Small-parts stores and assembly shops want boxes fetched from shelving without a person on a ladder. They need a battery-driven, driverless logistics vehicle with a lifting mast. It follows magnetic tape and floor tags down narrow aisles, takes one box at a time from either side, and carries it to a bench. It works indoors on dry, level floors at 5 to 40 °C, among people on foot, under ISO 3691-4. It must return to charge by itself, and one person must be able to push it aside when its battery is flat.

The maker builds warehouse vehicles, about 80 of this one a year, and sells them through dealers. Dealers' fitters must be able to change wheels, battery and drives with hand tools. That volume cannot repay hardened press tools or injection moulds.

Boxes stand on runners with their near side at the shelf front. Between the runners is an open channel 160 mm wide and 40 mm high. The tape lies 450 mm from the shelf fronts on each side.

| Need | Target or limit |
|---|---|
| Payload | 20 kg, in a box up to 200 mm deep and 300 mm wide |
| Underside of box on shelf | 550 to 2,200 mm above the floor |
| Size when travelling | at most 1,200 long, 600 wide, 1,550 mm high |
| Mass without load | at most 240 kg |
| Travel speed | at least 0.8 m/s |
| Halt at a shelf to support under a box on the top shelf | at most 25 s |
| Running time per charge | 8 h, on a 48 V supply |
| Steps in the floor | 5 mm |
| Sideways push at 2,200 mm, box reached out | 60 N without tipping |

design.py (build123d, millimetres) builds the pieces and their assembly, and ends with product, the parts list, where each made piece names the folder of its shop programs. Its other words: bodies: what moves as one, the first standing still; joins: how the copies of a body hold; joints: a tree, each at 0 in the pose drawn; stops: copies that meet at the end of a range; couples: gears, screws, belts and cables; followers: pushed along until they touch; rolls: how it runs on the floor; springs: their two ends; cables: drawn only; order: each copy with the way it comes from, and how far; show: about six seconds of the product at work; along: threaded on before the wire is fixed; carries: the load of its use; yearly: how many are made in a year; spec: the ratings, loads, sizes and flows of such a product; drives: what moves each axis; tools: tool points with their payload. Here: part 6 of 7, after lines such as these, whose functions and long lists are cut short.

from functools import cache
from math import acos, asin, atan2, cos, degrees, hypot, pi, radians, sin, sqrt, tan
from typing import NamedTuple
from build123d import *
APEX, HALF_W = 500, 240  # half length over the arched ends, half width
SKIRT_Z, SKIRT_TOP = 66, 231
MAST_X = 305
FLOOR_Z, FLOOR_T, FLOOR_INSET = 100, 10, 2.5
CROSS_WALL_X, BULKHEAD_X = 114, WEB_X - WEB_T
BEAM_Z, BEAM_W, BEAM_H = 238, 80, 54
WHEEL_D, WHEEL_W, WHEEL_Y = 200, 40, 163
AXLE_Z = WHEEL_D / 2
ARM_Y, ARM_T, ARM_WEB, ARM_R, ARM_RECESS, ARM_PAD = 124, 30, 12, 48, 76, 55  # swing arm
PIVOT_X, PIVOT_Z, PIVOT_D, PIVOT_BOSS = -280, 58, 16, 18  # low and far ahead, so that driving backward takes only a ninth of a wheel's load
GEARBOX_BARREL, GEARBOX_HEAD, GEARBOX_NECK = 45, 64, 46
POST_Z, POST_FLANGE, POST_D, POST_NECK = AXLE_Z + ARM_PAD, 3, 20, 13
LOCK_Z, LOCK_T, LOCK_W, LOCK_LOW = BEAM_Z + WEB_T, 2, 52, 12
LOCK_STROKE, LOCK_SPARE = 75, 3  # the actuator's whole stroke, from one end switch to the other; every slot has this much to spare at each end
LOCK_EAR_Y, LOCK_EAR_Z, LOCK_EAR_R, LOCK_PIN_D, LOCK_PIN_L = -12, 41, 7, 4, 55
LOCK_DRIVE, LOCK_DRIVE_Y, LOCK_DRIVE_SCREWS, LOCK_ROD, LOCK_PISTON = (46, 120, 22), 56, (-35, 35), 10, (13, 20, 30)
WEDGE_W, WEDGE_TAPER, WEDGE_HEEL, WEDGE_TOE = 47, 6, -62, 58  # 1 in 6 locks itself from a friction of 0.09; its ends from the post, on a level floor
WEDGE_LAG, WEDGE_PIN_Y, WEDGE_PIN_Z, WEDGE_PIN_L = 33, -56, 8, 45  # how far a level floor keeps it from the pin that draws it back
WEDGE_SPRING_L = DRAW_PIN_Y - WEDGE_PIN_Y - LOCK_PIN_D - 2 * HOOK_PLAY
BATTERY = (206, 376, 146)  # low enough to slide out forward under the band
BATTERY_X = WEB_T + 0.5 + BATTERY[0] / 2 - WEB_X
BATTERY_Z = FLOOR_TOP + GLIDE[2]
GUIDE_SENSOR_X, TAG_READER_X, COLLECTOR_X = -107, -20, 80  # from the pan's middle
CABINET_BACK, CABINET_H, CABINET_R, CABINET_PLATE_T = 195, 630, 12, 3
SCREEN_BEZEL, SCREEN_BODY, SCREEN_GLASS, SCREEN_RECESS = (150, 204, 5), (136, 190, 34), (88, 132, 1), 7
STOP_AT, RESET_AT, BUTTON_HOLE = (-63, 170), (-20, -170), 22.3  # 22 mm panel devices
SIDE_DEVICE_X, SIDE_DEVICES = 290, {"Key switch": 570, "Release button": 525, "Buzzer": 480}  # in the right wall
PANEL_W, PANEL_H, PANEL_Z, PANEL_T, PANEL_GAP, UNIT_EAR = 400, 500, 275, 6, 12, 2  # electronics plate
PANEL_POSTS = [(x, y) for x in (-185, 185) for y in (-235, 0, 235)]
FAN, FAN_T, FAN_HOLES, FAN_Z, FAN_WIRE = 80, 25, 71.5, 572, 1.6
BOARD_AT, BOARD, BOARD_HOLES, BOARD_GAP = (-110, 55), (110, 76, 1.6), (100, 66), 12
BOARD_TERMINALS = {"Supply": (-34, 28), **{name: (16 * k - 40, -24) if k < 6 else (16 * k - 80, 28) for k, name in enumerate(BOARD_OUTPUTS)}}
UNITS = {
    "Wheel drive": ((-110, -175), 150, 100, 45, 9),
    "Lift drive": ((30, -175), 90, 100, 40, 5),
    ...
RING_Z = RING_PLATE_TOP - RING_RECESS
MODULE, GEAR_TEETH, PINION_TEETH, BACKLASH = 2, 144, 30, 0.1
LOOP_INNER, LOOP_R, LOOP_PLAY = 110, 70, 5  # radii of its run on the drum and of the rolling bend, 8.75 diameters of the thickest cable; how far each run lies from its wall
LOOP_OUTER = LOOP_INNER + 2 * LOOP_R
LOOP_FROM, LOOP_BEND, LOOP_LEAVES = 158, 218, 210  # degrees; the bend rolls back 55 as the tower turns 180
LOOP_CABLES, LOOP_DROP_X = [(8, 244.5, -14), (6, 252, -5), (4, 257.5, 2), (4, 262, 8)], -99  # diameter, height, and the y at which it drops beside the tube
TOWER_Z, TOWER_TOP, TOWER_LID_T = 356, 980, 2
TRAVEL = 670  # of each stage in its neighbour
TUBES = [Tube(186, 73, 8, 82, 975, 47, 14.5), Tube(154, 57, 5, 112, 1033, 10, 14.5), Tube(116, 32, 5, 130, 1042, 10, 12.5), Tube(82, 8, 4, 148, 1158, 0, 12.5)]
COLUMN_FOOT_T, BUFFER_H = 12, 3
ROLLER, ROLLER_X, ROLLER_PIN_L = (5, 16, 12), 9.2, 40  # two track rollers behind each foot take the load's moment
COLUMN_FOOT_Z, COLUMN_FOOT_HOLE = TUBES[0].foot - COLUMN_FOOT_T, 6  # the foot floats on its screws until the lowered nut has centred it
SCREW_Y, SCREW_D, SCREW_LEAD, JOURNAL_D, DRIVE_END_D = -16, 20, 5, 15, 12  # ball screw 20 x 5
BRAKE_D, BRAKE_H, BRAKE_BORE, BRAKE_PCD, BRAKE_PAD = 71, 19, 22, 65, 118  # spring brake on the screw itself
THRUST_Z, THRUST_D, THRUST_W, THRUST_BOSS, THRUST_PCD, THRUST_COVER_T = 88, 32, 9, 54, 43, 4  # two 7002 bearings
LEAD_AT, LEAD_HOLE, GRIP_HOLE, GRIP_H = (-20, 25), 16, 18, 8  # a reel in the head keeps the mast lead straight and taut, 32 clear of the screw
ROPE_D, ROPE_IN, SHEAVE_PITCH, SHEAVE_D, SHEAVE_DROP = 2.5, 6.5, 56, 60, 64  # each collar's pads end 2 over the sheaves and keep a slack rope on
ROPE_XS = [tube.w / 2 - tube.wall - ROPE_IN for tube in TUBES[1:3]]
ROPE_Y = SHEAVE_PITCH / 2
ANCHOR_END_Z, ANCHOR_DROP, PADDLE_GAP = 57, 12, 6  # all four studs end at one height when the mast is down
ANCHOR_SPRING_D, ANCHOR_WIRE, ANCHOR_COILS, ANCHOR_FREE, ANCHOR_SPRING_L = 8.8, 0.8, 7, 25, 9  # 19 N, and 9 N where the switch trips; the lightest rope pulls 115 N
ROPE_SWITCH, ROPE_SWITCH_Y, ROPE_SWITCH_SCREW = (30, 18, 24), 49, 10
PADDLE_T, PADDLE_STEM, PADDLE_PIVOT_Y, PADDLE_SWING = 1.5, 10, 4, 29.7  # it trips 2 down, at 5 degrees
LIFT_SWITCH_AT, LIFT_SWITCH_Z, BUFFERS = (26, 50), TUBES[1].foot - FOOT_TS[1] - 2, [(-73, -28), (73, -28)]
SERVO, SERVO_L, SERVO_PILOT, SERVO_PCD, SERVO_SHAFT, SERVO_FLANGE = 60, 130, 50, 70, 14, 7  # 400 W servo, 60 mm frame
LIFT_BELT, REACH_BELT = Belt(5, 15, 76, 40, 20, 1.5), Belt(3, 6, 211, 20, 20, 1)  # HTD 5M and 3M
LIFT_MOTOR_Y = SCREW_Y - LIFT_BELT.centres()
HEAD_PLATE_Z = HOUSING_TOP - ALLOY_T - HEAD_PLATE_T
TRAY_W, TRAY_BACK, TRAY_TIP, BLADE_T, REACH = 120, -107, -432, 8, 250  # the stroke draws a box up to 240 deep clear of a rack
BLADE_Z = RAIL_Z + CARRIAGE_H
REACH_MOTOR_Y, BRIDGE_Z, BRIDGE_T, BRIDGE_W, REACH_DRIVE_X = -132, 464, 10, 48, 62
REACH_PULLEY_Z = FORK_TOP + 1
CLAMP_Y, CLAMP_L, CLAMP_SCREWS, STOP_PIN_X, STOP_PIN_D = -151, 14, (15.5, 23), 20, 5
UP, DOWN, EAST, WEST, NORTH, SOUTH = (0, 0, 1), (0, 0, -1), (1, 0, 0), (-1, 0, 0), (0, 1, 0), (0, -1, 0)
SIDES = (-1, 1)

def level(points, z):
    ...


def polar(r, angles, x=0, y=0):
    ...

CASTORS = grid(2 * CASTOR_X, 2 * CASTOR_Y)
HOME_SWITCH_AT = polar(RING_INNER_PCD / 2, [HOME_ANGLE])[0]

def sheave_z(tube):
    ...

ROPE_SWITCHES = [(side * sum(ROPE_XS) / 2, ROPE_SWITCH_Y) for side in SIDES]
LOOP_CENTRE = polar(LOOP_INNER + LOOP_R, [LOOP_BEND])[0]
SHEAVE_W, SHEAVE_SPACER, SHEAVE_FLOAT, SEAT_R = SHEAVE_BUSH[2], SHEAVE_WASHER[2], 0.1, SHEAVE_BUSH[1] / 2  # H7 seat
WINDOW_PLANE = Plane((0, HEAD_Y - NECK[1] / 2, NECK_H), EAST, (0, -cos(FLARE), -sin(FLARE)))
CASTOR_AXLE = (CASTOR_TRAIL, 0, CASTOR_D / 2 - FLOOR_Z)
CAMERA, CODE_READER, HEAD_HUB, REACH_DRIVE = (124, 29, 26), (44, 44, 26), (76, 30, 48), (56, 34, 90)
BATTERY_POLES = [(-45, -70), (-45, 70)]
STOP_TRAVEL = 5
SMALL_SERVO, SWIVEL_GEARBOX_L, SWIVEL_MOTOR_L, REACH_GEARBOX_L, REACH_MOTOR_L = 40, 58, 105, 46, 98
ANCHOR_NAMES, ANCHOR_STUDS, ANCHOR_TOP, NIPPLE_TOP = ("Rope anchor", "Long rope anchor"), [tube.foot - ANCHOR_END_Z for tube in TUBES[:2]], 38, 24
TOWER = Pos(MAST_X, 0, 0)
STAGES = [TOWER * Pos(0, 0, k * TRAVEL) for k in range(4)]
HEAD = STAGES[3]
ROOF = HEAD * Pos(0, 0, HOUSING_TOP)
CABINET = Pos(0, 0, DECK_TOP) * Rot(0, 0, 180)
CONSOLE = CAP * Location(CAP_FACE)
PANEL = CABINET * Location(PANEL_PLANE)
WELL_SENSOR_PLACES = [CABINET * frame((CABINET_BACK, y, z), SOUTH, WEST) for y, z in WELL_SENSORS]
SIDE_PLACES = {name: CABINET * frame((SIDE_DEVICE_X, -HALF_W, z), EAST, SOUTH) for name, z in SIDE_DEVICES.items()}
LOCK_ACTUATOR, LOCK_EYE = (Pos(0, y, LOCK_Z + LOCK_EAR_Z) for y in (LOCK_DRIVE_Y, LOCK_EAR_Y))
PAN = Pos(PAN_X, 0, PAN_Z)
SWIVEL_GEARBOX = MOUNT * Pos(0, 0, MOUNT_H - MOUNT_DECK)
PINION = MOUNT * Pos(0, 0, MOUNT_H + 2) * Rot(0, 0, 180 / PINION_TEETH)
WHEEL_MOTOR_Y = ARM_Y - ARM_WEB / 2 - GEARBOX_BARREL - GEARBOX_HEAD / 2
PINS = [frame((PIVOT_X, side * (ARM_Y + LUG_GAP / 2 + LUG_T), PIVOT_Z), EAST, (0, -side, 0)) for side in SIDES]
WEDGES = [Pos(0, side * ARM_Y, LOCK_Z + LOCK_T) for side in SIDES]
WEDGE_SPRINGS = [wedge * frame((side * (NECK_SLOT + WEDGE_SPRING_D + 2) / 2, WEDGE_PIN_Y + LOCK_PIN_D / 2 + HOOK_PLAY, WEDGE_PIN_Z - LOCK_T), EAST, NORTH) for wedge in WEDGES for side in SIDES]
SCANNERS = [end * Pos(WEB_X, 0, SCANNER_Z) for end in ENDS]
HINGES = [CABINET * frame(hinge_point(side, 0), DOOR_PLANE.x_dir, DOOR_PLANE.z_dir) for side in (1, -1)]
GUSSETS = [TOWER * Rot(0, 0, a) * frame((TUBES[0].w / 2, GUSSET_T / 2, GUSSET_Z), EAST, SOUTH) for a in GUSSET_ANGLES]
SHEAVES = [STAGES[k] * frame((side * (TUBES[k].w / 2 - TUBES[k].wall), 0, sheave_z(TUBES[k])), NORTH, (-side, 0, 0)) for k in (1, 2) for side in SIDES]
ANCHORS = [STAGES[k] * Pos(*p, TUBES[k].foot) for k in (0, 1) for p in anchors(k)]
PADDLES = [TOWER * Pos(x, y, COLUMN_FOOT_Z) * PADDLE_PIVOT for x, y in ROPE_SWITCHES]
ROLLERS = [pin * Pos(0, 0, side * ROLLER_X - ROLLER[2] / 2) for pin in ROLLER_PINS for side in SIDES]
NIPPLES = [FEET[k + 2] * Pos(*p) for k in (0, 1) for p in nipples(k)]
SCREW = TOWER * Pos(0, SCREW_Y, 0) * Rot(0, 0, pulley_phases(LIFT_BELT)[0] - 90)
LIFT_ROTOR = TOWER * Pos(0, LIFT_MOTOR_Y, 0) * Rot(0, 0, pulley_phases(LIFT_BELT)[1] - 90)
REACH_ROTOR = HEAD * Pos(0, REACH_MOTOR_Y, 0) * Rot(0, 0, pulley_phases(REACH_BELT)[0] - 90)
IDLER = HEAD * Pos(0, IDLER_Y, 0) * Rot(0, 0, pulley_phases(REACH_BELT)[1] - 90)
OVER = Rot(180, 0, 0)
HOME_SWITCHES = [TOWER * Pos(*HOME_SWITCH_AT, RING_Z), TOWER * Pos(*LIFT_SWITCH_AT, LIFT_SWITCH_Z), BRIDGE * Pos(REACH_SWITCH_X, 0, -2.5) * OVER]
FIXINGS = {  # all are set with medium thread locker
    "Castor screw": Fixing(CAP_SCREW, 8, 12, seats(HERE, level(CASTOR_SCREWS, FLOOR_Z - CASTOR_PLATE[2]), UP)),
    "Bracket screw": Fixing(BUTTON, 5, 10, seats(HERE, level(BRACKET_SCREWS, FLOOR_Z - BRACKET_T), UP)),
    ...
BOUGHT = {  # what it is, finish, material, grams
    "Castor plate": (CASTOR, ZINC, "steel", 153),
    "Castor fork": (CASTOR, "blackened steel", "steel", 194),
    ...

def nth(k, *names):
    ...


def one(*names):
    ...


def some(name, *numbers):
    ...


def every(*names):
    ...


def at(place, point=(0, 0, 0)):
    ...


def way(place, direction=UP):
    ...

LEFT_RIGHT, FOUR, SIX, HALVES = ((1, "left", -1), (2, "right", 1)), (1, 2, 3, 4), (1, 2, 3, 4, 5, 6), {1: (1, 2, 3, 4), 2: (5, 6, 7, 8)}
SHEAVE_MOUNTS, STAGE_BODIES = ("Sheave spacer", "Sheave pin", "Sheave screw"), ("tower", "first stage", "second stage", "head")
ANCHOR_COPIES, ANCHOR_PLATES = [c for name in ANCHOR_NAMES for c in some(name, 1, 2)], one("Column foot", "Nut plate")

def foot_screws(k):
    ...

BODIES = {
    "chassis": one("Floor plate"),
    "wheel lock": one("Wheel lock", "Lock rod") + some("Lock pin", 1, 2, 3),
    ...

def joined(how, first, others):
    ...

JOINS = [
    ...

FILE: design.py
    *joined("weld", "Left door-1", some("Door rib", 1, 2)),
    *joined("weld", "Right door-1", some("Door rib", 3, 4)),
    *joined("weld", "Shroud-1", one("Shroud back", "Shroud lid")),
    *joined("weld", "Housing-1", one("Housing back", "Housing roof")),
    ["Shroud back-1", "Shroud lid-1", "weld"],
    ["Housing back-1", "Housing roof-1", "weld"],
    *joined("weld", "Head hood-1", one("Head back") + some("Head side", 1, 2)),
    *joined("weld", "Head back-1", some("Head side", 1, 2)),
    *[[*nth(k, "Bumper", "Skirt"), "glue"] for k in (1, 2)],
    *[[holder, f"Battery pad-{k}", "glue"] for k, holder in zip(FOUR, 2 * one("Battery gate") + some("Battery hook", 1, 2))],
    *joined("glue", "Band-1", some("Side strip", 1, 2) + some("Rear strip", 1, 2) + some("Lamp", 1, 2)),
    ["Screen glass-1", "Screen-1", "glue"],
    *joined("glue", "Cap-1", some("Cap block", *FOUR)),
    *joined("glue", "Column foot-1", some("Buffer", 1, 2)),
    ["Window-1", "Head hood-1", "glue"],
    ["Antenna-1", "Housing roof-1", "glue"],
    ["Safety strip-1", "Housing floor-1", "glue"],
    ["Carrier edge-1", "Carrier foot-1", "glue"],
    *joined("glue", "Floor plate-1", some("Glide tape", 1, 2)),
    *[[*nth(k, "Side web", "Battery cushion"), "glue"] for k in (1, 2)],
    *[j for k, _, _ in LEFT_RIGHT for j in joined("press", f"Swing arm-{k}", some("Pivot bush", 2 * k - 1, 2 * k))],
    *joined("press", "Cabinet body-1", some("Panel standoff", *range(1, len(PANEL_POSTS) + 1))),
    *joined("press", "Electronics plate-1", some("Board standoff", *FOUR)),
    *[[*nth(k, "Cap block", "Cap insert"), "press"] for k in FOUR],  # knurled inserts, melted in
    *[j for k in (1, 2) for j in joined("press", f"Head side-{k}", some("Head nut", 2 * k - 1, 2 * k))],
    ["Housing roof-1", "Roof grommet-1", "press"],
    *joined("press", "Cross wall-1", some("Bulkhead grommet", 2, 3, 4)),
    ["Bulkhead-1", "Bulkhead grommet-1", "press"],
    *joined("snap", "Deck-1", some("Deck plug", 1, 2)),
    ["Column foot-1", "Cord grip-1", "snap"],
    ["Lock rod-1", "Lock pin-1", "press"],
    *joined("press", "Wheel lock-1", some("Lock pin", 2, 3)),
    *[[*nth(k, "Lock wedge", "Wedge pin"), "press"] for k in (1, 2)],
    *joined("press", "Turntable-1", some("Tower dowel", 1, 2)),
    *joined("press", "Ring plate-1", some("Mount dowel", 1, 2)),
    *joined("press", "Deck-1", some("Deck nut", 1, 2)),
    *[j for k in (1, 2) for j in joined("press", f"Side web-{k}", some("Cabinet nut", k, k + 2))],
    *joined("press", "Belt clamp-1", some("Clamp insert", 1, 2)),  # knurled inserts, melted in
    *joined("press", "Fork-1", some("Stop pin", 1, 2)),
    *[[*nth(k, "Sheave", "Sheave bush"), "press"] for k in FOUR],
    *[[*nth(k, "Pivot pin", "Pivot clip"), "snap"] for k in (1, 2)],
]


def hinge(name, on, moves, place, **more):
    return {"name": name, "type": "hinge", "on": on, "moves": moves, "at": at(place), "axis": way(place), **more}


def slide(name, on, moves, place, axis, travel, **more):
    return {"name": name, "type": "slide", "on": on, "moves": moves, "at": at(place), "axis": list(axis), "range": travel, **more}


ACROSS = Rot(-90, 0, 0)
BUMP, DROOP, DOOR_SWING = -1.2, 1.12, 137.9  # degrees
JOINTS = [
    # The floor holds each sprung wheel at mid-travel; it droops only into a dip
    *[hinge(f"{side} springing", "chassis", f"{side} arm", Pos(PIVOT_X, s * ARM_Y, PIVOT_Z) * ACROSS, range=[BUMP, DROOP], holds_by="load", after={"wheel lock": -LOCK_STROKE}) for _, side, s in LEFT_RIGHT],
    slide("wheel lock", "chassis", "wheel lock", LOCK_EYE, NORTH, [-LOCK_STROKE, 0]),
    *[slide(f"{side} wedge", "wheel lock", f"{side} wedge", WEDGES[k - 1], NORTH, [WEDGE_LAG - LOCK_STROKE, WEDGE_LAG]) for k, side, _ in LEFT_RIGHT],
    *[hinge(f"{side} wheel", f"{side} arm", f"{side} wheel", Pos(0, s * WHEEL_Y, AXLE_Z) * ACROSS) for _, side, s in LEFT_RIGHT],
    *[hinge(f"castor {k}", "chassis", f"castor fork {k}", Pos(*p, FLOOR_Z)) for k, p in zip(FOUR, CASTORS)],
    *[hinge(f"castor wheel {k}", f"castor fork {k}", f"castor wheel {k}", Pos(*p, FLOOR_Z) * Pos(CASTOR_AXLE) * ACROSS) for k, p in zip(FOUR, CASTORS)],
    hinge("left door", "chassis", "left door", HINGES[0], range=[0, DOOR_SWING], holds_by=["Door catch-1", "Door rib-2"]),
    hinge("right door", "chassis", "right door", HINGES[1] * OVER, range=[0, DOOR_SWING], holds_by=["Door catch-2", "Door rib-4"]),
    slide("stop button", "chassis", "stop button", CONSOLE * Pos(*STOP_AT), way(CONSOLE, DOWN), [0, STOP_TRAVEL], holds_by=one("Stop head", "Stop body")),
    # Under power the controller keeps tray and carrier off the cabinet. The scanners guard the way ahead and behind; the tower swivels and lowers only while the
    # well sensors and the down sensor find the well and the fork's sweep clear. The swivel's drive is set to stop at 26 N m, which is 60 N at the fork's tip.
    # The vehicle runs 15 off the tape's middle, away from the shelf it serves. The tower swivels only with the mast lowered, only between the well and that shelf,
    # and only while the rear scanner's field is empty, as its rear corners sweep past the bumper.
    # The head creeps at 20 mm/s over the 60 before its carrier or its cushion reaches a collar or the lid, and over its last 150; either edge stops it within 2.
    hinge("swivel", "chassis", "tower", TOWER * Pos(0, 0, RING_Z), range=[-180, 0]),
    hinge("pinion", "chassis", "pinion", PINION),
    slide("lift", "tower", "first stage", STAGES[1], UP, [-TRAVEL, 0]),
    hinge("screw", "tower", "screw", SCREW * Pos(0, 0, THRUST_Z)),
    hinge("lift rotor", "tower", "lift rotor", LIFT_ROTOR * Pos(0, 0, COLUMN_FOOT_Z)),
    slide("second lift", "first stage", "second stage", STAGES[2], UP, [-TRAVEL, 0]),
    slide("third lift", "second stage", "head", STAGES[3], UP, [-TRAVEL, 0]),
    *[slide(f"anchor {k}", STAGE_BODIES[k > 2], f"anchor {k}", place, UP, [-ANCHOR_DROP, 0], holds_by="load") for k, place in zip(FOUR, ANCHORS)],
    *[hinge(f"paddle {k}", "tower", f"paddle {k}", place * Rot(0, 90, 0), range=[0, PADDLE_SWING]) for k, place in zip((1, 2), PADDLES)],
    *[hinge(f"sheave {k}", ("first stage", "second stage")[k > 2], f"sheave {k}", place * Pos(0, 0, SHEAVE_SPACER + SHEAVE_W / 2)) for k, place in zip(FOUR, SHEAVES)],
    *[hinge(f"roller {k}", STAGE_BODIES[(k + 1) // 2], f"roller {k}", place * Pos(0, 0, ROLLER[2] / 2)) for k, place in zip(SIX, ROLLERS)],
    slide("reach", "head", "tray", HEAD * Pos(0, CLAMP_Y, BLADE_Z), SOUTH, [0, REACH]),
    hinge("reach pulley", "head", "reach pulley", REACH_ROTOR * Pos(0, 0, BRIDGE_Z)),
    hinge("reach idler", "head", "reach idler", IDLER * Pos(0, 0, REACH_PULLEY_Z)),
]
STOPS = [
    *[{"joint": f"{side} springing", "at": BUMP, "between": [f"Spring post-{k}", "Spring beam-1"]} for k, side, _ in LEFT_RIGHT],
    *[{"joint": f"{side} springing", "at": DROOP, "between": [f"Spring washer-{k}", "Wheel lock-1"]} for k, side, _ in LEFT_RIGHT],
    *[{"joint": "wheel lock", "at": end, "between": one("Lock rod", "Lock actuator")} for end in (-LOCK_STROKE, 0)],
    *[{"joint": f"{side} wedge", "at": WEDGE_LAG, "between": [f"Lock wedge-{k}", f"Lock pin-{k + 1}"]} for k, side, _ in LEFT_RIGHT],
    {"joint": "left door", "at": 0, "between": ["Door rib-2", "Door catch-1"]},
    {"joint": "right door", "at": 0, "between": ["Door rib-4", "Door catch-2"]},
    *[{"joint": f"{side} door", "at": DOOR_SWING, "between": one(f"{side.title()} door", "Cabinet body")} for _, side, _ in LEFT_RIGHT],
    {"joint": "stop button", "at": STOP_TRAVEL, "between": one("Stop head", "Stop body")},
    {"joint": "lift", "at": -TRAVEL, "between": one("First slider", "Buffer")},
    {"joint": "lift", "at": 0, "between": one("Ball nut", "Stop washer")},
    *[{"joint": f"anchor {k}", "at": end, "between": [copy, ANCHOR_PLATES[k > 2]]} for k, stud in zip(FOUR, ANCHOR_COPIES) for end, copy in ((-ANCHOR_DROP, stud), (0, f"Anchor nut-{k}"))],
    *[{"joint": f"paddle {k}", "at": end, "between": nth(k, "Rope paddle", "Rope switch")} for k in (1, 2) for end in (0, PADDLE_SWING)],
    {"joint": "reach", "at": 0, "between": ["Belt clamp-1", "Stop pin-1"]},
    {"joint": "reach", "at": REACH, "between": ["Belt clamp-1", "Stop pin-2"]},
]
FOLLOWERS = [
    *[{"joint": f"{side} wedge", "between": [f"Lock wedge-{k}", f"Spring washer-{k}", f"Lock pin-{k + 1}"], "toward": 1} for k, side, _ in LEFT_RIGHT],
    *[{"joint": f"paddle {k}", "between": nth(k, "Rope paddle", "Rope anchor"), "toward": -1} for k in (1, 2)],
]
SPRINGS = [
    *[{"copy": f"Wheel spring-{k}", "from": [f"{side} arm", [0, s * ARM_Y, POST_Z + POST_FLANGE]], "to": ["chassis", [0, s * ARM_Y, BEAM_Z]]} for k, side, s in LEFT_RIGHT],
    *[{"copy": f"Wedge spring-{k}", "from": [("left wedge", "right wedge")[k > 2], at(place)], "to": ["wheel lock", at(place, (0, 0, WEDGE_SPRING_L))]} for k, place in zip(FOUR, WEDGE_SPRINGS)],
    *[{"copy": f"Anchor spring-{k}", "from": [f"anchor {k}", at(place, (0, 0, -COLUMN_FOOT_T))], "to": [STAGE_BODIES[k > 2], at(place, (0, 0, ANCHOR_SPRING_L - COLUMN_FOOT_T))]} for k, place in zip(FOUR, ANCHORS)],
]
COUPLES = [
    {"follows": "pinion", "drive": "swivel", "ratio": -GEAR_TEETH / PINION_TEETH, "between": one("Pinion", "Ring gear")},
    {"follows": "screw", "drive": "lift", "ratio": -360 / SCREW_LEAD, "between": one("Ball screw", "Ball nut"), "unit": True},
    {"follows": "lift rotor", "drive": "screw", "between": one("Motor pulley", "Screw pulley"), "belt": "Lift belt-1"},
    {"follows": "second lift", "drive": "lift", "ratio": 1, "cable": True},
    {"follows": "third lift", "drive": "second lift", "ratio": 1, "cable": True},
    # The clamp is no wheel: it holds one run of the belt, which moves the tray 60 a turn
    {"follows": "reach pulley", "drive": "reach", "ratio": -360 / (REACH_BELT.first * REACH_BELT.pitch), "between": one("Reach pulley", "Belt clamp"), "belt": "Reach belt-1"},
    {"follows": "reach idler", "drive": "reach pulley", "between": one("Reach idler", "Reach pulley"), "belt": "Reach belt-1"},
]
# The lift's force and speed are those at the nut, a third of the head's travel. Weight, payload and reel ask 1520 N, and guides and sheaves 600 more.
# The stages sink by their weight: with 20 kg reached out, each has 570 N on its collar and on its rollers, so 160 N of friction against 440 N of weight.
# The safety controller compares the reel's true height with the motor's; at 10 mm between them (a stage that hangs, a broken belt) it drops the brake on the
# screw at once, which holds the 1.2 N m that the load turns back: the head has then fallen 35. One slack or broken rope trips a rope switch, a lower one at
# once and an upper one at the stow that ends each pick, and bars the lift. The mast rises only with the wheels locked and on a floor level within 0.2 degrees, which lean it 8 at the top shelf.
# The reach needs 35 N, and its drive is set to stop at 60, so that the tray traps no hand; 100 N at full height would be needed to lift a castor.
# The wheel lock needs 40 N to stretch its springs, and 240 N to draw a wedge that bears a whole wheel spring.
DRIVES = [
    *[{"joint": f"{side} wheel", "by": nth(k, "Wheel motor", "Wheel shaft"), "rated": 34, "peak": 100, "speed": 573, "brake": True} for k, side, _ in LEFT_RIGHT],
    {"joint": "swivel", "by": one("Swivel motor", "Swivel shaft"), "rated": 26, "peak": 70, "speed": 40, "brake": True},
    {"joint": "lift", "by": one("Lift motor", "Lift shaft"), "rated": 2700, "peak": 6000, "speed": 50, "brake": True},
    {"joint": "reach", "by": one("Reach motor", "Reach shaft"), "rated": 140, "peak": 300, "speed": 200, "brake": True},
    {"joint": "wheel lock", "by": one("Lock actuator", "Lock rod"), "rated": 300, "peak": 300, "speed": 15, "brake": True},
]


# ======== Order of assembly


def put(names, source=None, travel=0, **more):
    return {"put": names, **({"from": list(source), "travel": travel} if source else {}), **more}


def fasten(name, *numbers, travel=0):
    """The steps that drive screws, one for each way that they go in."""
    fixing, ways = FIXINGS[name], {}
    for k in numbers or range(1, len(fixing.seats) + 1):
        ways.setdefault(tuple(round(c, 4) + 0 for c in way(fixing.seats[k - 1])), []).append(f"{name}-{k}")
    return [put(names, source, travel or fixing.length + 2) for source, names in ways.items()]


def group(name, steps, source=None, travel=0, **more):
    """Builds a group aside and puts it in."""
    return [{"group": name, "steps": steps}, put([f"@{name}"], source, travel, **more)]


def wheel_unit(k, side, s):
    out, inward = (0, s, 0), (0, -s, 0)
    return [
        *group(f"{side} wheel unit", [
            put(nth(k, "Swing arm")), put(some("Pivot bush", 2 * k - 1), NORTH, 15), put(some("Pivot bush", 2 * k), SOUTH, 15),
            put(nth(k, "Wheel gearbox", "Wheel motor", "Wheel shaft"), inward, 70), *fasten("Gearbox screw", *HALVES[k]),
            put(nth(k, "Wheel hub", "Wheel tyre"), out, 45), put(nth(k, "Wheel washer"), out, 20), *fasten("Wheel screw", k),
            put(nth(k, "Spring post"), UP, 10), put(nth(k, "Wheel spring"), UP, 95),
        ], DOWN, 160),
        put(some("Pivot shim", 3 * k - 2, 3 * k - 1), DOWN, 40), put(nth(k, "Pivot pin"), out, 70), put(nth(3 * k, "Pivot shim"), inward, 12), put(nth(k, "Pivot clip"), way(PINS[k - 1] * Rot(0, 0, -90 * s), WEST), 25),
        put(nth(k, "Spring washer"), UP, 40), *fasten("Spring screw", k),
    ]


def sheave_set(k):
    inward = way(SHEAVES[k - 1])
    return [
        *group(f"sheave {k}", [
            put(nth(k, "Sheave")), put(nth(k, "Sheave bush"), inward, 10),
            put(nth(k, "Sheave pin"), inward, 12), put(nth(k, "Sheave spacer"), [-c for c in inward], 6),
        ], UP, SHEAVE_DROP + SHEAVE_D / 2),
        *fasten("Sheave screw", k),
    ]


def anchor_pair(k):
    """Each rope's length is set from below by its nut, with the stud held by its slot."""
    pair = 2 * k + 1, 2 * k + 2
    return [put(some(ANCHOR_NAMES[k], 1, 2), UP, ANCHOR_STUDS[k] + 2), *[put(some(name, *pair), DOWN, ANCHOR_STUDS[k]) for name in ("Anchor spring", "Anchor nut")]]


def skirt_half(k, out):
    brackets = [put(nth(i, "Skirt bracket"), DOWN, 50) for i in HALVES[k]]
    return group(f"skirt {k}", [put(nth(k, "Skirt")), *brackets, put(nth(k, "Bumper"), out, APEX + 30)], out, APEX + 10)


def foot_set(k, slider):
    """Screws, rollers and slider under the foot of stage k."""
    rollers = [put(nth(2 * k - i, "Guide roller inner", "Guide roller outer"), out, 20) for i, out in ((1, WEST), (0, EAST))]
    return [*fasten("Foot block screw", *foot_screws(k)), *group(f"rollers {k}", [put(nth(k, "Roller pin")), *rollers], DOWN, 20), put(one(slider), DOWN, 740 if k == 1 else 20)]


def door(k, side):
    ribs = some("Door rib", 2 * k - 1, 2 * k)
    forward, back = way(HINGES[0], EAST), way(HINGES[0], WEST)
    return [
        put(nth(k, "Door washer"), forward, 100), *group(f"{side} collar", [put(nth(k, "Hinge collar")), *fasten("Hinge screw", k)], forward, 120),
        *group(f"{side} door", [put(one(f"{side.title()} door")), put(ribs, back, 110)], forward, 120), put(nth(k, "Hinge pin"), way(HINGES[0]), CABINET_H + 10),
    ]


# Ropes and mast lead are laid in with their stages; only their terminals are listed
MAST_H = TUBES[3].top + 3 * TRAVEL
THIRD = [
    put(one("Third stage")), put(one("Third foot"), DOWN, 20), put(some("Rope nipple", 3, 4), DOWN, NIPPLE_TOP + 2), *foot_set(3, "Third slider"), *fasten("Short slider screw", *HALVES[2]),
]
SECOND = [
    put(one("Second stage")), *sheave_set(3), *sheave_set(4), *group("third stage", THIRD, DOWN, MAST_H - 2 * TRAVEL),
    put(one("Second foot"), DOWN, 20), put(some("Rope nipple", 1, 2), DOWN, NIPPLE_TOP + 2), *foot_set(2, "Second slider"), *fasten("Short slider screw", *HALVES[1]),
    put(one("Second collar"), UP, 830), *fasten("Collar screw", *HALVES[2]),
]
LIFT_SCREW = [
    put(one("Nut plate")), *anchor_pair(1), put(one("Ball screw", "Ball nut"), UP, 760), *fasten("Nut screw"), put(one("Grease nipple"), EAST, 8), put(one("Stop washer"), UP, 10), *fasten("Stop screw"),
]
COLUMN_FOOT = [put(one("Column foot")), put(some("Buffer", 1, 2), UP, 10), put(["Home switch-2"], DOWN, 32), put(["Switch nut-2"], UP, 20), put(one("Cord grip"), UP, 12), *anchor_pair(0)]
# The bearings are preloaded and the washer's tooth is bent while the screw's end stands free; the column foot then goes over them
FIRST = [
    put(one("First stage")), *sheave_set(1), *sheave_set(2), *group("second stage", SECOND, DOWN, MAST_H - TRAVEL), *group("lift screw", LIFT_SCREW, DOWN, 80),
    *foot_set(1, "First slider"), *fasten("Slider screw"), put(one("First collar"), UP, 1500), *fasten("Collar screw", *HALVES[1]),
    put(one("Bearing cover"), DOWN, 75), *[put(nth(k, "Screw bearing inner", "Screw bearing outer"), DOWN, 70) for k in (2, 1)], put(one("Tab washer"), DOWN, 50), put(one("Lock nut"), DOWN, 50),
    *group("column foot", COLUMN_FOOT, DOWN, 80), *fasten("Bearing cover screw"),
]
# The column foot's screws are tightened last, with the nut wound down to the bearings; the mast stands raised here
COLUMN = [
    put(one("Fixed tube")), *group("first stage", FIRST, DOWN, MAST_H), *fasten("Column foot screw"), *[put(nth(k, "Rope switch", "Rope paddle"), DOWN, 30) for k in (1, 2)], *fasten("Rope switch screw"),
    put(one("Screw brake", "Brake hub"), DOWN, 45), *fasten("Brake screw"), put(one("Fixed collar"), UP, 2220), *fasten("Fixed collar screw"),
    *[put(nth(k + 1, "Gusset"), way(place, EAST), 20) for k, place in enumerate(GUSSETS)], *fasten("Gusset screw"), put(one("Tower plate"), DOWN, 330), *fasten("Gusset foot screw"),
]
WHEEL_LOCK = [
    *group("wheel lock", [put(one("Wheel lock")), put(some("Lock pin", 2, 3), WEST, LOCK_PIN_L + 2)], path=[[0, -36, 0], [0, 0, 70]]), put(some("Lock screw", 1, 2), UP, 60),
    *[s for k in (1, 2) for s in group(f"wedge {k}", [put(nth(k, "Lock wedge")), put(nth(k, "Wedge pin"), WEST, WEDGE_W + 2)], UP, 60)],
    put(some("Wedge spring", 1, 2), UP, 60), put(some("Wedge spring", 3, 4), path=[[0, 0, 8], [0, -30, 0], [0, 0, 50]]),
]
LIFT_MOTOR = [put(one("Motor plate")), put(one("Lift motor", "Lift shaft"), UP, 40), *fasten("Servo screw"), put(one("Motor pulley"), DOWN, 30), *fasten("Pulley screw", 2)]
SWIVEL_UNIT = [
    put(one("Pinion mount")), put(one("Swivel gearbox", "Swivel motor", "Swivel shaft"), DOWN, 45), *fasten("Swivel gearbox screw"),
    put(one("Pinion"), UP, 20), put(one("Pinion washer"), UP, 10), *fasten("Pinion screw"),
]
FORK = [
    put(one("Fork")), *[put(nth(k, "Tray rail") + some("Tray carriage", 2 * k - 1, 2 * k), UP, 20) for k in (1, 2)], *fasten("Rail screw"), put(some("Stop pin", 1, 2), UP, 12),
    put(one("Idler washer"), UP, 20), put(one("Reach idler"), UP, 20), put(one("Idler nut"), DOWN, 10), put(one("Idler screw"), UP, 20),
]
TRAY = [put(one("Belt clamp")), put(some("Clamp insert", 1, 2), UP, 6), put(one("Tray"), UP, 10), *fasten("Clamp screw")]

REACH_UNIT = [
    put(one("Motor bridge")), put(one("Reach gearbox", "Reach motor", "Reach shaft"), UP, 35), *fasten("Reach gearbox screw"), put(one("Reach drive"), UP, 10), *fasten("Reach drive screw"),
    put(["Home switch-3"], UP, 15), put(["Switch nut-3"], UP, 30), put(one("Reach pulley"), DOWN, 22), *fasten("Reach pulley screw"), put(one("Load sensor"), SOUTH, 10), *fasten("Load sensor screw"),
]
SENSOR_HEAD = [
    put(one("Head hood")), put(one("Head back"), NORTH, 10),
    *[s for k, out in ((1, WEST), (2, EAST)) for s in group(f"head side {k}", [put(nth(k, "Head side")), put(some("Head nut", 2 * k - 1, 2 * k), UP, 5)], out, 60)],
    put(one("Window"), list(WINDOW_PLANE.z_dir), 10),
]
CAMERAS = [put(one("Camera bracket")), put(one("Depth camera", "Code reader"), SOUTH, 10), *fasten("Camera screw")]
PANEL_UNITS = one(*[name for name in UNITS if name in BOUGHT]) + ["Contactor-2"]
ELECTRONICS = [
    put(one("Electronics plate")), put(some("Board standoff", *FOUR), EAST, 15), put(PANEL_UNITS, WEST, 20), *fasten("Unit screw"), put(one("Distribution board"), WEST, 20), *fasten("Board screw"),
]
ON_CONSOLE, UNDER_CONSOLE = way(CONSOLE), way(CONSOLE, DOWN)
CONSOLE_CAP = [
    put(one("Cap")), *[s for k in FOUR for s in group(f"cap block {k}", [put(nth(k, "Cap block")), put(nth(k, "Cap insert"), DOWN, 8)], DOWN, 30)],
    put(one("Screen", "Screen glass"), ON_CONSOLE, 45), put(one("Screen yoke"), UNDER_CONSOLE, 40), *fasten("Yoke screw"),
    put(one("Stop body", "Stop head"), ON_CONSOLE, 20), put(one("Reset button"), ON_CONSOLE, 36), put(some("Button nut", 1, 2), UNDER_CONSOLE, 30), put(one("Stop contacts"), UNDER_CONSOLE, 10),
]
# The doors stand open for the cap's screws; here they are set aside
OPEN_DOORS = {c: [-400, 0, 0] for c in BODIES["left door"] + BODIES["right door"]}
ORDER = [
    put(one("Floor plate")), put(one("Cross wall", "Bulkhead"), UP, 20), put(some("Pivot lug", *FOUR), DOWN, 20), put(["Side web-1"], SOUTH, 60), put(["Side web-2"], NORTH, 60),
    put(one("Spring beam"), UP, 120), put(one("Ring plate"), UP, 70), put(some("Cabinet nut", *FOUR), DOWN, 10),
    put(one("Bulkhead grommet"), EAST, 110), put(some("Bulkhead grommet", 2, 3, 4), path=[[-25, 0, 0], [0, 0, 170]]),
    put(one("Loop tray"), path=[[90, 0, 0], [26, 22, 0], [0, 0, -260]]), put(every("Loop tray screw"), path=[[MAST_X - CROSS_WALL_X, 0, 0], [0, 0, 130]]),
    *WHEEL_LOCK,
    *[put(nth(k, "Castor plate", "Castor fork", "Castor wheel"), DOWN, 20) for k in FOUR],
    *[put(every("Castor screw")[k::2], path=[[0, 0, -16], [0, side * 20, 0], [0, 0, -100]]) for k, side in enumerate(SIDES)],
    *[step for row in LEFT_RIGHT for step in wheel_unit(*row)],
    put(one("Lock actuator", "Lock rod"), UP, 40), *fasten("Actuator screw"), put(one("Lock pin"), WEST, 80),
    *group("floor sensors", [put(one("Sensor pan")), put(one("Guide sensor", "Tag reader"), DOWN, 12), put(one("Charge collector") + some("Charge pad", 1, 2), DOWN, 12), *fasten("Pan unit screw")], DOWN, 20),
    *fasten("Pan screw"),
    put(some("Glide tape", 1, 2), UP, 10), put(["Battery cushion-1"], NORTH, 20), put(["Battery cushion-2"], SOUTH, 20),
    *[s for k in (1, 2) for s in group(f"battery hook {k}", [put(nth(k, "Battery hook")), put(nth(k + 2, "Battery pad"), WEST, 10)], UP, 250)], *fasten("Keeper screw", 3, 4),
    put(one("Slewing ring outer", "Slewing ring inner"), UP, 60), *fasten("Outer ring screw"), *[put(one(name), path=[[0, 0, -32], [-30, 52, 0], [0, 0, -200]]) for name in ("Home switch", "Switch nut")],
    put(one("Ring gear"), UP, 40), put(one("Turntable"), UP, 40), *fasten("Inner ring screw"), put(some("Tower dowel", 1, 2) + some("Mount dowel", 1, 2) + some("Deck post", 1, 2), UP, 14),
    *group("deck", [put(one("Deck")), put(some("Deck nut", 1, 2), DOWN, 10), put(one("Band"), DOWN, 20), put(["Lamp-1"], EAST, 20), put(["Lamp-2"], WEST, 20)], UP, 100), *fasten("Deck screw"),
    put(some("Deck plug", 1, 2), UP, 10),
    *group("swivel unit", SWIVEL_UNIT, UP, 230), *fasten("Mount screw"), put(one("Pinion lid"), UP, 10), *fasten("Pinion lid screw"),
    *group("column", COLUMN, UP, 330), *fasten("Tower plate screw"),
    put(one("Loop shelf"), path=[[0, -2, 0], [0, 0, -280]]), *fasten("Shelf screw"),
    *group("lift motor", LIFT_MOTOR, DOWN, 220), *fasten("Motor plate screw"), put(one("Screw pulley"), DOWN, 30), *fasten("Pulley screw", 1),
    # The endless belt is hung on the motor's pulley and, with the motor plate slid in, pushed up on the screw's, which has no flanges
    put(one("Lift belt"), in_place="wound"), put(one("Belt guard"), DOWN, 40), *fasten("Guard screw"),
    *group("shroud", [put(one("Shroud")), put(one("Shroud back"), NORTH, 30), put(one("Shroud lid"), UP, 20)], UP, MAST_H - TOWER_Z + 10), *fasten("Lid screw"),
    *group("head plate", [put(one("Head plate")), put(one("Head hub"), DOWN, 10), *fasten("Hub screw")], UP, 70), *fasten("Head plate screw"), put(["Cheek-1"], WEST, 30), put(["Cheek-2"], EAST, 30), *fasten("Cheek screw"),
    *group("carrier foot", [put(one("Carrier foot")), put(one("Down sensor"), UP, 15), *fasten("Down sensor screw")], DOWN, 50), *fasten("Carrier foot screw", travel=35), *group("fork", FORK, SOUTH, 100), *fasten("Fork screw"),
    # The endless belt is laid round the idler; the clamp and then the motor's pulley come down into it, and it is tensioned through the hole in the tray
    put(one("Reach belt"), in_place="wound"), *group("tray", TRAY, path=[[0, 0, 20], [0, -100, 0]]), *fasten("Tray screw"),
    *group("reach unit", REACH_UNIT, path=[[0, 0, 40], [0, -150, 0]]), *fasten("Bridge screw"),
    *group("housing", [put(one("Housing")), put(one("Housing back"), NORTH, 20), put(one("Housing roof"), UP, 20)], UP, 200),
    put(one("Roof grommet"), UP, 16), *group("cameras", CAMERAS, UP, 20), *fasten("Camera bracket screw"), put(one("Cable reel"), UP, 20), *fasten("Reel screw", travel=200),
    *group("sensor head", SENSOR_HEAD, UP, 180), *fasten("Sensor head screw", travel=200),
    put(one("Antenna"), UP, 10), *group("housing floor", [put(one("Housing floor")), put(one("Safety strip"), DOWN, 10)], path=[[0, 0, -10], [0, 300, 0]]), *fasten("Housing floor screw"),
    put(one("Carrier back"), path=[[0, 5, 0], [250, 0, 0]]), *fasten("Carrier back screw"), put(one("Carrier cover"), SOUTH, 340), *fasten("Carrier side screw"), put(one("Carrier edge"), DOWN, 10),
    *group("cabinet", [
        put(one("Cabinet body")), put(some("Panel standoff", *range(1, len(PANEL_POSTS) + 1)), EAST, 15), put(one("Cabinet floor"), DOWN, 10), put(one("Cabinet frame"), UP, 10),
        put(one("Fan"), WEST, 220), *fasten("Fan screw"), put(one("Fan guard"), WEST, 200), *fasten("Fan guard screw"),
        put(some("Well sensor", 1, 2), EAST, 15), *fasten("Well sensor screw"), put(some("Door catch", 1, 2), DOWN, 20), *fasten("Catch screw"),
    ], UP, 20),
    *fasten("Cabinet screw"), *group("electronics", ELECTRONICS, WEST, 300), *fasten("Panel screw"),
    put(one(*SIDE_DEVICES), NORTH, 40), put(some("Button nut", 3, 4, 5), SOUTH, 36),
    *door(1, "left"), *door(2, "right"), *group("cap", CONSOLE_CAP, UP, 20),
    *[put(some("Cap screw", k, k + 2), path=[[0, 0, -40], [0, s * 60, 0], [-300, 0, 0]], aside=OPEN_DOORS) for k, _, s in LEFT_RIGHT],
    put(one("Battery"), WEST, 320), *group("battery gate", [put(one("Battery gate")), put(some("Battery pad", 1, 2), DOWN, 10)], WEST, 120), *fasten("Keeper screw", 1, 2),
    put(["Scanner-1"], WEST, 100), put(["Scanner-2"], EAST, 100), *fasten("Scanner screw"),
    *skirt_half(1, WEST), *skirt_half(2, EAST), *fasten("Bracket screw"), *[put(nth(k, "Side strip", "Rear strip"), (0, s, 0), 30) for k, _, s in LEFT_RIGHT],
]


# ======== Cables

CABLE_BEND, TERMINAL_PITCH, TERMINAL_ROWS = 3.3, 6.5, (8.5, 17.5)  # a bend's radius in diameters


def cable(d, finish, *legs):
    """Each leg is a body, the corners of a run on it, and the radius of its bends if that is not the least; between two legs the cable hangs free."""
    through = []
    for body, corners, *radius in legs:
        points, r = [Vector(p) for p in corners], radius[0] if radius else CABLE_BEND * d
        ways = [(b - a).normalized() for a, b in zip(points, points[1:])]
        stations = [(points[0], ways[0])]
        for corner, before, after in zip(points[1:], ways, ways[1:]):
            run = r * tan(radians(before.get_angle(after)) / 2)
            stations += [(corner - before * run, before), (corner + after * run, after)]
        for point, heading in stations + [(points[-1], ways[-1])]:
            if not through or (point - Vector(through[-1][1])).length > 1:
                through.append([body, [round(c, 2) for c in point], [round(c, 3) for c in heading]])
    return {"d": d, "finish": finish, "through": through}


def placed(place, *points):
    return [at(place, p) for p in points]


def terminal(name, number, layer):
    """From a terminal on the electronics plate straight out to a layer of the loom; a unit's terminals are counted from the left in two rows."""
    if name == "Board":
        (x, y), top = BOARD_TERMINALS[number], BOARD_GAP + BOARD[2]
        u, v = BOARD_AT[0] + x, BOARD_AT[1] + y
    else:
        (x, y), width, height, depth, _ = UNITS[name]
        u, v, top = x - width / 2 + 4 + (number // 2 + 0.5) * TERMINAL_PITCH, y - height / 2 + TERMINAL_ROWS[number % 2], PANEL_T + depth + 10
    return placed(PANEL, (u, v, top), (u, v, layer))


def link(d, finish, start, end, layer):
    return cable(d, finish, ("chassis", terminal(*start, layer) + terminal(*end, layer)[::-1]))


def drop(name, number, layer, z):
    """From a terminal down through the hatch, to the room over the battery."""
    start = terminal(name, number, layer)
    return start + [(*start[1][:2], z)]


def wired(d, finish, *runs):
    return cable(d, finish, ("chassis", [p for run in runs for p in run]))


def in_head(d, finish, *runs):
    return cable(d, finish, ("head", [p for run in runs for p in run]))


def over_beam(start, x, y, z):
    """Over the spring beam, and down before the cross wall."""
    return start + [(-120, y, start[-1][2]), (x, y, start[-1][2]), (x, y, z)]


def down_at(start, x, y, z):
    """Across the battery, and down at one of its ends."""
    return start + [(x, y, start[-1][2]), (x, y, z)]


def to_pole(start, pole, z):
    return start + [(BATTERY_X + pole[0], pole[1], height) for height in (z, BATTERY_TOP + 8)]


def to_wall(name, tail, y=0):
    return placed(SIDE_PLACES[name], (0, y, -tail - 20), (0, y, -tail))


def rope(k, side):
    """Rises from its anchor, turns over a sheave of stage k + 1 and falls to the foot of stage k + 2."""
    bodies, x, z = STAGE_BODIES[k:], side * ROPE_XS[k], sheave_z(TUBES[k + 1])
    i = 2 * k + (side > 0)
    return cable(ROPE_D, "stainless steel", (f"anchor {i + 1}", placed(ANCHORS[i], (0, 0, ANCHOR_TOP - 1), (0, 0, ANCHOR_TOP + 2))),
                 (bodies[1], placed(STAGES[k + 1], (x, ROPE_Y, z), (x, ROPE_Y, z + ROPE_Y), (x, -ROPE_Y, z + ROPE_Y), (x, -ROPE_Y, z)), ROPE_Y),
                 (bodies[2], placed(NIPPLES[i], (0, 0, NIPPLE_TOP + 2), (0, 0, -3))))


def curve(body, r, z, start, end, centre=(0, 0)):
    """A leg that follows a circle about an upright axis of the tower."""
    quarter = (end - start) / 4
    corners = polar(r, [start], *centre) + polar(r / cos(radians(quarter)), [start + quarter, end - quarter], *centre) + polar(r, [end], *centre)
    return body, placed(TOWER, *level(corners, z)), r


def to_tower(k, finish, start, low, inside, *beyond):
    """Cable k of the band: down in line with the tray, round it, through the rolling bend, back on the drum and down beside the tube."""
    d, z, y = LOOP_CABLES[k]
    enters, leaves = polar(LOOP_OUTER, [LOOP_FROM])[0], polar(LOOP_INNER, [LOOP_LEAVES])[0]
    fixed = over_beam(start, *polar(82 - 9 * k, [LOOP_FROM - 90], MAST_X + enters[0], enters[1])[0], z) + placed(TOWER, (*enters, z))
    knee = LOOP_DROP_X, leaves[1] + (leaves[0] - LOOP_DROP_X) / tan(radians(LOOP_LEAVES))
    falling = level([leaves, knee, (LOOP_DROP_X, y)], z) + [(LOOP_DROP_X, y, low)] + inside
    return cable(d, finish, ("chassis", fixed), curve("chassis", LOOP_OUTER, z, LOOP_FROM, LOOP_BEND), curve("tower", LOOP_R, z, LOOP_BEND, LOOP_BEND + 180, LOOP_CENTRE),
                 curve("tower", LOOP_INNER, z, LOOP_BEND, LOOP_LEAVES), ("tower", placed(TOWER, *falling)), *beyond)


RED, BLACK_LEAD, GREY_LEAD, YELLOW = "red rubber", "black rubber", "grey rubber", "yellow rubber"
BATTERY_TOP, RISER_X, BUMPER_LEAD_Z, UNDER_FLOOR = BATTERY_Z + BATTERY[2], -191, SKIRT_Z - 2, FLOOR_Z - 4
(SCANNER_PLUG_X, _, SCANNER_PLUG_Z), UNDER_SCANNER = at(SCANNERS[1], (24, 0, -8)), 144
MOTOR_PLUG_X, MOTOR_PLUG_Z, LOCK_PLUG_Z = -GEARBOX_NECK - SERVO_L - 6, AXLE_Z + SERVO / 5, LOCK_Z + LOCK_EAR_Z + LOCK_DRIVE[2] / 2
SWIVEL_PLUG = at(SWIVEL_GEARBOX, (0, 0, -SWIVEL_GEARBOX_L - SWIVEL_MOTOR_L - 12))
LIFT_PLUG_Z, BRAKE_LEAD_Z, MAST_LEAD_Z, SWITCH_LEAD_Z = COLUMN_FOOT_Z + SERVO_L - 13, COLUMN_FOOT_Z - 4.5, 57, 50
ROPE_SWITCH_ENDS = [(x + side * ROPE_SWITCH[0] / 2, y - 5, 55) for x, y in ROPE_SWITCHES for side in SIDES]
HUB_X, HUB_BOTTOM, OVER_COLLARS = HEAD_HUB[0] / 2, HEAD_PLATE_Z - HEAD_HUB[2], TUBES[2].top + TUBES[2].collar + 5
CARRIER_LEAD_Y, REACH_DRIVE_TOP, REACH_PLUG_Z = REACH_MOTOR_Y + 10, BRIDGE_T + REACH_DRIVE[2], BRIDGE_T + REACH_GEARBOX_L + REACH_MOTOR_L + 12

# Supply rails; all return to the fuse block's negative bar
#   48 V battery, 40 Ah, 100 A peak: battery - main fuse 63 A - isolator, in 16 mm2.
#   48 V live feed of the fuse block: converter (10 A), which the key switch starts; charge relay (40 A), which keeps the charging pads dead until the vehicle has docked;
#     and the service socket behind the doors (20 A), where a hand charger wakes and charges a flat battery with no relay between, or with the isolator off runs the controls.
#   48 V switched feed, through two contactors in series, the second bridged by the precharge relay until the drives' capacitors are full:
#     wheel drive (40 A), lift drive (20 A), swivel drive (10 A), and by the mast lead the reach drive (5 A).
#   24 V, 10 A: converter - distribution board, with a fused output each for safety controller, IO module, computer, head, screen, fan, the drives' logic and the brakes.
#     The drives' logic stays live in a stop, so that no position is lost.
#   24 V brake rail, 3 A: board - brake relay - lock relay, and with the CAN line and the logic supply from drive to drive; each drive switches its own brakes.
#     The reach drive feeds its brake from the switched 48 V. The screw brake (0.4 A) has both poles on outputs of the safety controller.
#   24 V release battery, 0.8 Ah, kept full by the converter: with the key at service, the release button feeds the wheel brakes alone from it (0.6 A for an hour),
#     so that the vehicle can be pushed with its battery flat or its main fuse blown.
# Motors (power, brake and encoder share one hybrid cable; 11 A rated and 33 A for 3 s on the 400 W motors)
#   wheel motors - wheel drive; lift motor - lift drive, through the band; swivel motor - swivel drive; reach motor - reach drive; lock actuator (1 A) - lock relay.
# Safety controller, all on two channels. In: stop button, reset button, both bumpers in series, both scanners, both well sensors, tilt sensor, the wheel lock's end switches,
#   the drives' encoders, the mirror contacts of both contactors and both relays; by one cable in the band: both rope switches in series and the lift's home switch;
#   by the safety bus in the mast lead: the reel's encoder, down sensor, safety strip and carrier edge.
#   Out: stop button, scanners and sensors ramp the drives down, the swivel in 0.5 s and the wheels in 0.7, and then drop their safe torque off, the brake relay, the screw brake and both contactors.
#   Bumpers, safety strip, carrier edge, rope switches and a height error drop all these at once, with no ramp. A welded contact bars the next start.
#   The lock relay's two coils drop at once in any stop; the one that frees the wheels is fed only with the mast down.
# Sensors: guide sensor, tag reader, lamps, buzzer, charge relay and the swivel's home switch - IO module; home switch of the reach - reach drive;
#   depth camera, code reader, load sensor and antenna - head hub. The camera surveys each slot as the head passes it on the way up, and the load sensor checks it at the tray.
#   CAN joins computer, battery, IO module and drives; Ethernet joins computer, safety controller, screen and hub.
# Each line is one sheathed cable with all its cores, plugged at both ends and tied at each grommet
CABLES = [
    *[rope(k, side) for k in (0, 1) for side in SIDES],
    # 48 V
    wired(7, RED, to_pole(terminal("Main fuse", 4, 80), BATTERY_POLES[1], 280)),
    wired(7, BLACK_LEAD, to_pole(terminal("Fuse block", 8, 76), BATTERY_POLES[0], 280)),
    link(7, RED, ("Main fuse", 5), ("Isolator", 8), 111),
    link(7, RED, ("Isolator", 11), ("Contactor", 1), 120),
    link(6, RED, ("Isolator", 6), ("Fuse block", 1), 125),
    link(7, RED, ("Contactor", 7), ("Second contactor", 2), 104),
    link(7, RED, ("Second contactor", 12), ("Fuse block", 12), 102),
    link(5, RED, ("Second contactor", 3), ("Precharge relay", 2), 111),
    link(9, BLACK_LEAD, ("Fuse block", 2), ("Wheel drive", 39), 93),
    link(8, BLACK_LEAD, ("Fuse block", 22), ("Lift drive", 21), 83),
    link(6, BLACK_LEAD, ("Fuse block", 16), ("Swivel drive", 1), 90),
    link(6, BLACK_LEAD, ("Fuse block", 3), ("Converter", 0), 150),
    link(5, BLACK_LEAD, ("Fuse block", 23), ("Mast terminals", 2), 100),
    link(9, BLACK_LEAD, ("Fuse block", 11), ("Charge relay", 7), 123),
    link(6, BLACK_LEAD, ("Fuse block", 26), ("Service socket", 1), 81),
    wired(9, BLACK_LEAD, down_at(drop("Charge relay", 0, 100, 280), RISER_X, 0, 93), placed(PAN, (COLLECTOR_X, 0, 33), (COLLECTOR_X, 0, 3))),
    # 24 V and data
    link(6, BLACK_LEAD, ("Converter", 1), ("Board", "Supply"), 149),
    link(4, GREY_LEAD, ("Board", "Safety controller"), ("Safety controller", 4), 142),
    link(4, GREY_LEAD, ("Board", "IO module"), ("IO module", 5), 139),
    link(4, GREY_LEAD, ("Board", "Vehicle computer"), ("Vehicle computer", 14), 86),
    link(4, GREY_LEAD, ("Board", "Head hub"), ("Mast terminals", 8), 115),
    wired(4, GREY_LEAD, terminal("Board", "Screen", 69), placed(CONSOLE, (-10, -86, -90), (-10, -86, -SCREEN_BODY[2]))),
    wired(3, GREY_LEAD, terminal("Board", "Fan", 76), placed(CABINET, (280, -70, FAN_Z), (CABINET_BACK + 12, -70, FAN_Z), (CABINET_BACK + 12, -FAN / 2, FAN_Z))),
    link(4, GREY_LEAD, ("Board", "Drive logic"), ("Wheel drive", 28), 77),
    link(4, GREY_LEAD, ("Board", "Brakes"), ("Brake relay", 1), 120),
    link(4, GREY_LEAD, ("Brake relay", 3), ("Swivel drive", 5), 135),
    link(4, GREY_LEAD, ("IO module", 10), ("Charge relay", 9), 95),
    link(4, GREY_LEAD, ("Vehicle computer", 57), ("Mast terminals", 3), 124),
    link(4, GREY_LEAD, ("Vehicle computer", 56), ("IO module", 7), 130),
    link(4, GREY_LEAD, ("Vehicle computer", 48), ("Safety controller", 5), 131),
    link(5, GREY_LEAD, ("IO module", 6), ("Swivel drive", 17), 99),
    link(5, GREY_LEAD, ("Swivel drive", 0), ("Lift drive", 22), 75),
    link(5, GREY_LEAD, ("Lift drive", 1), ("Wheel drive", 36), 87),
    wired(4, GREY_LEAD, to_pole(terminal("Vehicle computer", 38, 85), (BATTERY_POLES[0][0], 0), 281)),
    wired(5, GREY_LEAD, terminal("Vehicle computer", 41, 87), placed(CONSOLE, (5, -30, -80), (5, -30, -SCREEN_BODY[2]))),
    wired(3, GREY_LEAD, terminal("Converter", 3, 143), to_wall("Key switch", 34, 4)),
    link(3, GREY_LEAD, ("Converter", 2), ("Release battery", 0), 157),
    wired(3, GREY_LEAD, terminal("Release battery", 1, 84), placed(SIDE_PLACES["Key switch"], (6, 0, -48), (6, 0, -34))),
    wired(3, GREY_LEAD, to_wall("Key switch", 34, -4)[::-1], to_wall("Release button", 32, 4)),
    wired(3, GREY_LEAD, terminal("Wheel drive", 1, 115), to_wall("Release button", 32, -4)),
    wired(3, GREY_LEAD, terminal("IO module", 9, 144), to_wall("Buzzer", 34)),
    # safety
    wired(5, YELLOW, terminal("Safety controller", 16, 190), placed(CONSOLE, (*STOP_AT, -130), (*STOP_AT, -47))),
    wired(4, GREY_LEAD, terminal("Safety controller", 3, 133), placed(CONSOLE, (*RESET_AT, -130), (*RESET_AT, -32))),
    link(4, YELLOW, ("Safety controller", 2), ("Contactor", 5), 142),
    link(4, YELLOW, ("Safety controller", 10), ("Second contactor", 10), 134),
    link(3, YELLOW, ("Safety controller", 7), ("Precharge relay", 0), 127),
    link(4, YELLOW, ("Safety controller", 25), ("Brake relay", 2), 133),
    link(4, YELLOW, ("Safety controller", 8), ("Lock relay", 1), 146),
    link(4, GREY_LEAD, ("Brake relay", 0), ("Lock relay", 3), 110),
    wired(4, YELLOW, terminal("Safety controller", 1, 131), placed(WELL_SENSOR_PLACES[0], (0, 0, -150), (0, 0, -8))),
    wired(4, YELLOW, terminal("Safety controller", 12, 168), placed(WELL_SENSOR_PLACES[1], (0, 0, -150), (0, 0, -8))),
    link(4, YELLOW, ("Safety controller", 27), ("Tilt sensor", 0), 135),
    link(4, YELLOW, ("Safety controller", 20), ("Mast terminals", 5), 144),
    link(5, YELLOW, ("Safety controller", 0), ("Wheel drive", 33), 135),
    link(5, YELLOW, ("Safety controller", 18), ("Lift drive", 15), 141),
    link(5, YELLOW, ("Safety controller", 26), ("Swivel drive", 3), 149),
    wired(5, BLACK_LEAD, over_beam(drop("Safety controller", 24, 134, 320), 70, -178, 200), [(376, -178, 200), (385, -170, 158)],
          [(SCANNER_PLUG_X, -170, 158), (SCANNER_PLUG_X, 0, UNDER_SCANNER), (SCANNER_PLUG_X, 0, SCANNER_PLUG_Z)]),
    wired(5, BLACK_LEAD, down_at(drop("Safety controller", 28, 140, 337), -SCANNER_PLUG_X, -75, UNDER_SCANNER), [(-SCANNER_PLUG_X, 0, UNDER_SCANNER), (-SCANNER_PLUG_X, 0, SCANNER_PLUG_Z)]),
    wired(3, YELLOW, down_at(drop("Safety controller", 22, 127, 309), RISER_X - 6, -23, UNDER_FLOOR), [(-212, -40, UNDER_FLOOR), (-212, -222, UNDER_FLOOR), (-212, -222, BUMPER_LEAD_Z), (-212, -HALF_W, BUMPER_LEAD_Z)]),
    wired(3, YELLOW, [(x, y, BUMPER_LEAD_Z) for x, y in ((-30, -HALF_W), (-30, 15 - HALF_W), (30, 15 - HALF_W), (30, -HALF_W))]),
    wired(3, YELLOW, down_at(drop("Safety controller", 23, 130, 306), -20, LOCK_DRIVE_Y + 20, LOCK_PLUG_Z)),
    # motors; those of the wheels have slack for the springing
    cable(8, BLACK_LEAD, ("chassis", down_at(drop("Wheel drive", 40, 95, 295), MOTOR_PLUG_X, -WHEEL_MOTOR_Y, 240)), ("left arm", [(MOTOR_PLUG_X, -WHEEL_MOTOR_Y, MOTOR_PLUG_Z + z) for z in (20, 0)])),
    cable(8, BLACK_LEAD, ("chassis", down_at(drop("Wheel drive", 34, 89, 312), MOTOR_PLUG_X, WHEEL_MOTOR_Y, 240)), ("right arm", [(MOTOR_PLUG_X, WHEEL_MOTOR_Y, MOTOR_PLUG_Z + z) for z in (20, 0)])),
    wired(6, BLACK_LEAD, over_beam(drop("Swivel drive", 4, 71, 342), 70, 180, 205), [(300, 180, 205), (320, 180, 116), (*SWIVEL_PLUG[:2], 116), SWIVEL_PLUG]),
    wired(4, BLACK_LEAD, down_at(drop("Lock relay", 2, 87, 331), -20, LOCK_DRIVE_Y - 20, LOCK_PLUG_Z)),
    # The band is tied at the start of the tray and on the drum, and rolls between; it lies here as with the tower turned left
    to_tower(0, BLACK_LEAD, drop("Lift drive", 16, 101, 334), LIFT_PLUG_Z, level([(LOOP_DROP_X, -56), (-70, LIFT_MOTOR_Y), (-SERVO / 2 - 14, LIFT_MOTOR_Y)], LIFT_PLUG_Z)),

    to_tower(1, BLACK_LEAD, drop("Mast terminals", 13, 130, 331), MAST_LEAD_Z, [(*LEAD_AT, MAST_LEAD_Z), (*LEAD_AT, THRUST_Z + GRIP_H)],
             ("head", placed(ROOF, (*LEAD_AT, -20), (*LEAD_AT, 6)))),
    to_tower(2, BLACK_LEAD, drop("Safety controller", 14, 139, 303), BRAKE_LEAD_Z, level(polar(BRAKE_D / 2, [180], 0, SCREW_Y), BRAKE_LEAD_Z)),
    to_tower(3, YELLOW, drop("Safety controller", 6, 131, 321), ROPE_SWITCH_ENDS[0][2], [(-88, *ROPE_SWITCH_ENDS[0][1:]), ROPE_SWITCH_ENDS[0]]),
    cable(3, YELLOW, ("tower", placed(TOWER, *ROPE_SWITCH_ENDS[1:3]))),
    cable(3, YELLOW, ("tower", placed(TOWER, *level([(ROPE_SWITCH_ENDS[2][0], LIFT_SWITCH_AT[1]), LIFT_SWITCH_AT], SWITCH_LEAD_Z), (*LIFT_SWITCH_AT, LIFT_SWITCH_Z - 36)))),
    # sensors and lamps in the base
    wired(4, GREY_LEAD, over_beam(drop("IO module", 2, 91, 299), 85, -171, 213), [(250, -171, 213), (290, -180, 246), (MAST_X + HOME_SWITCH_AT[0], -180, 246)], placed(HOME_SWITCHES[0], (0, 0, -50), (0, 0, -36))),
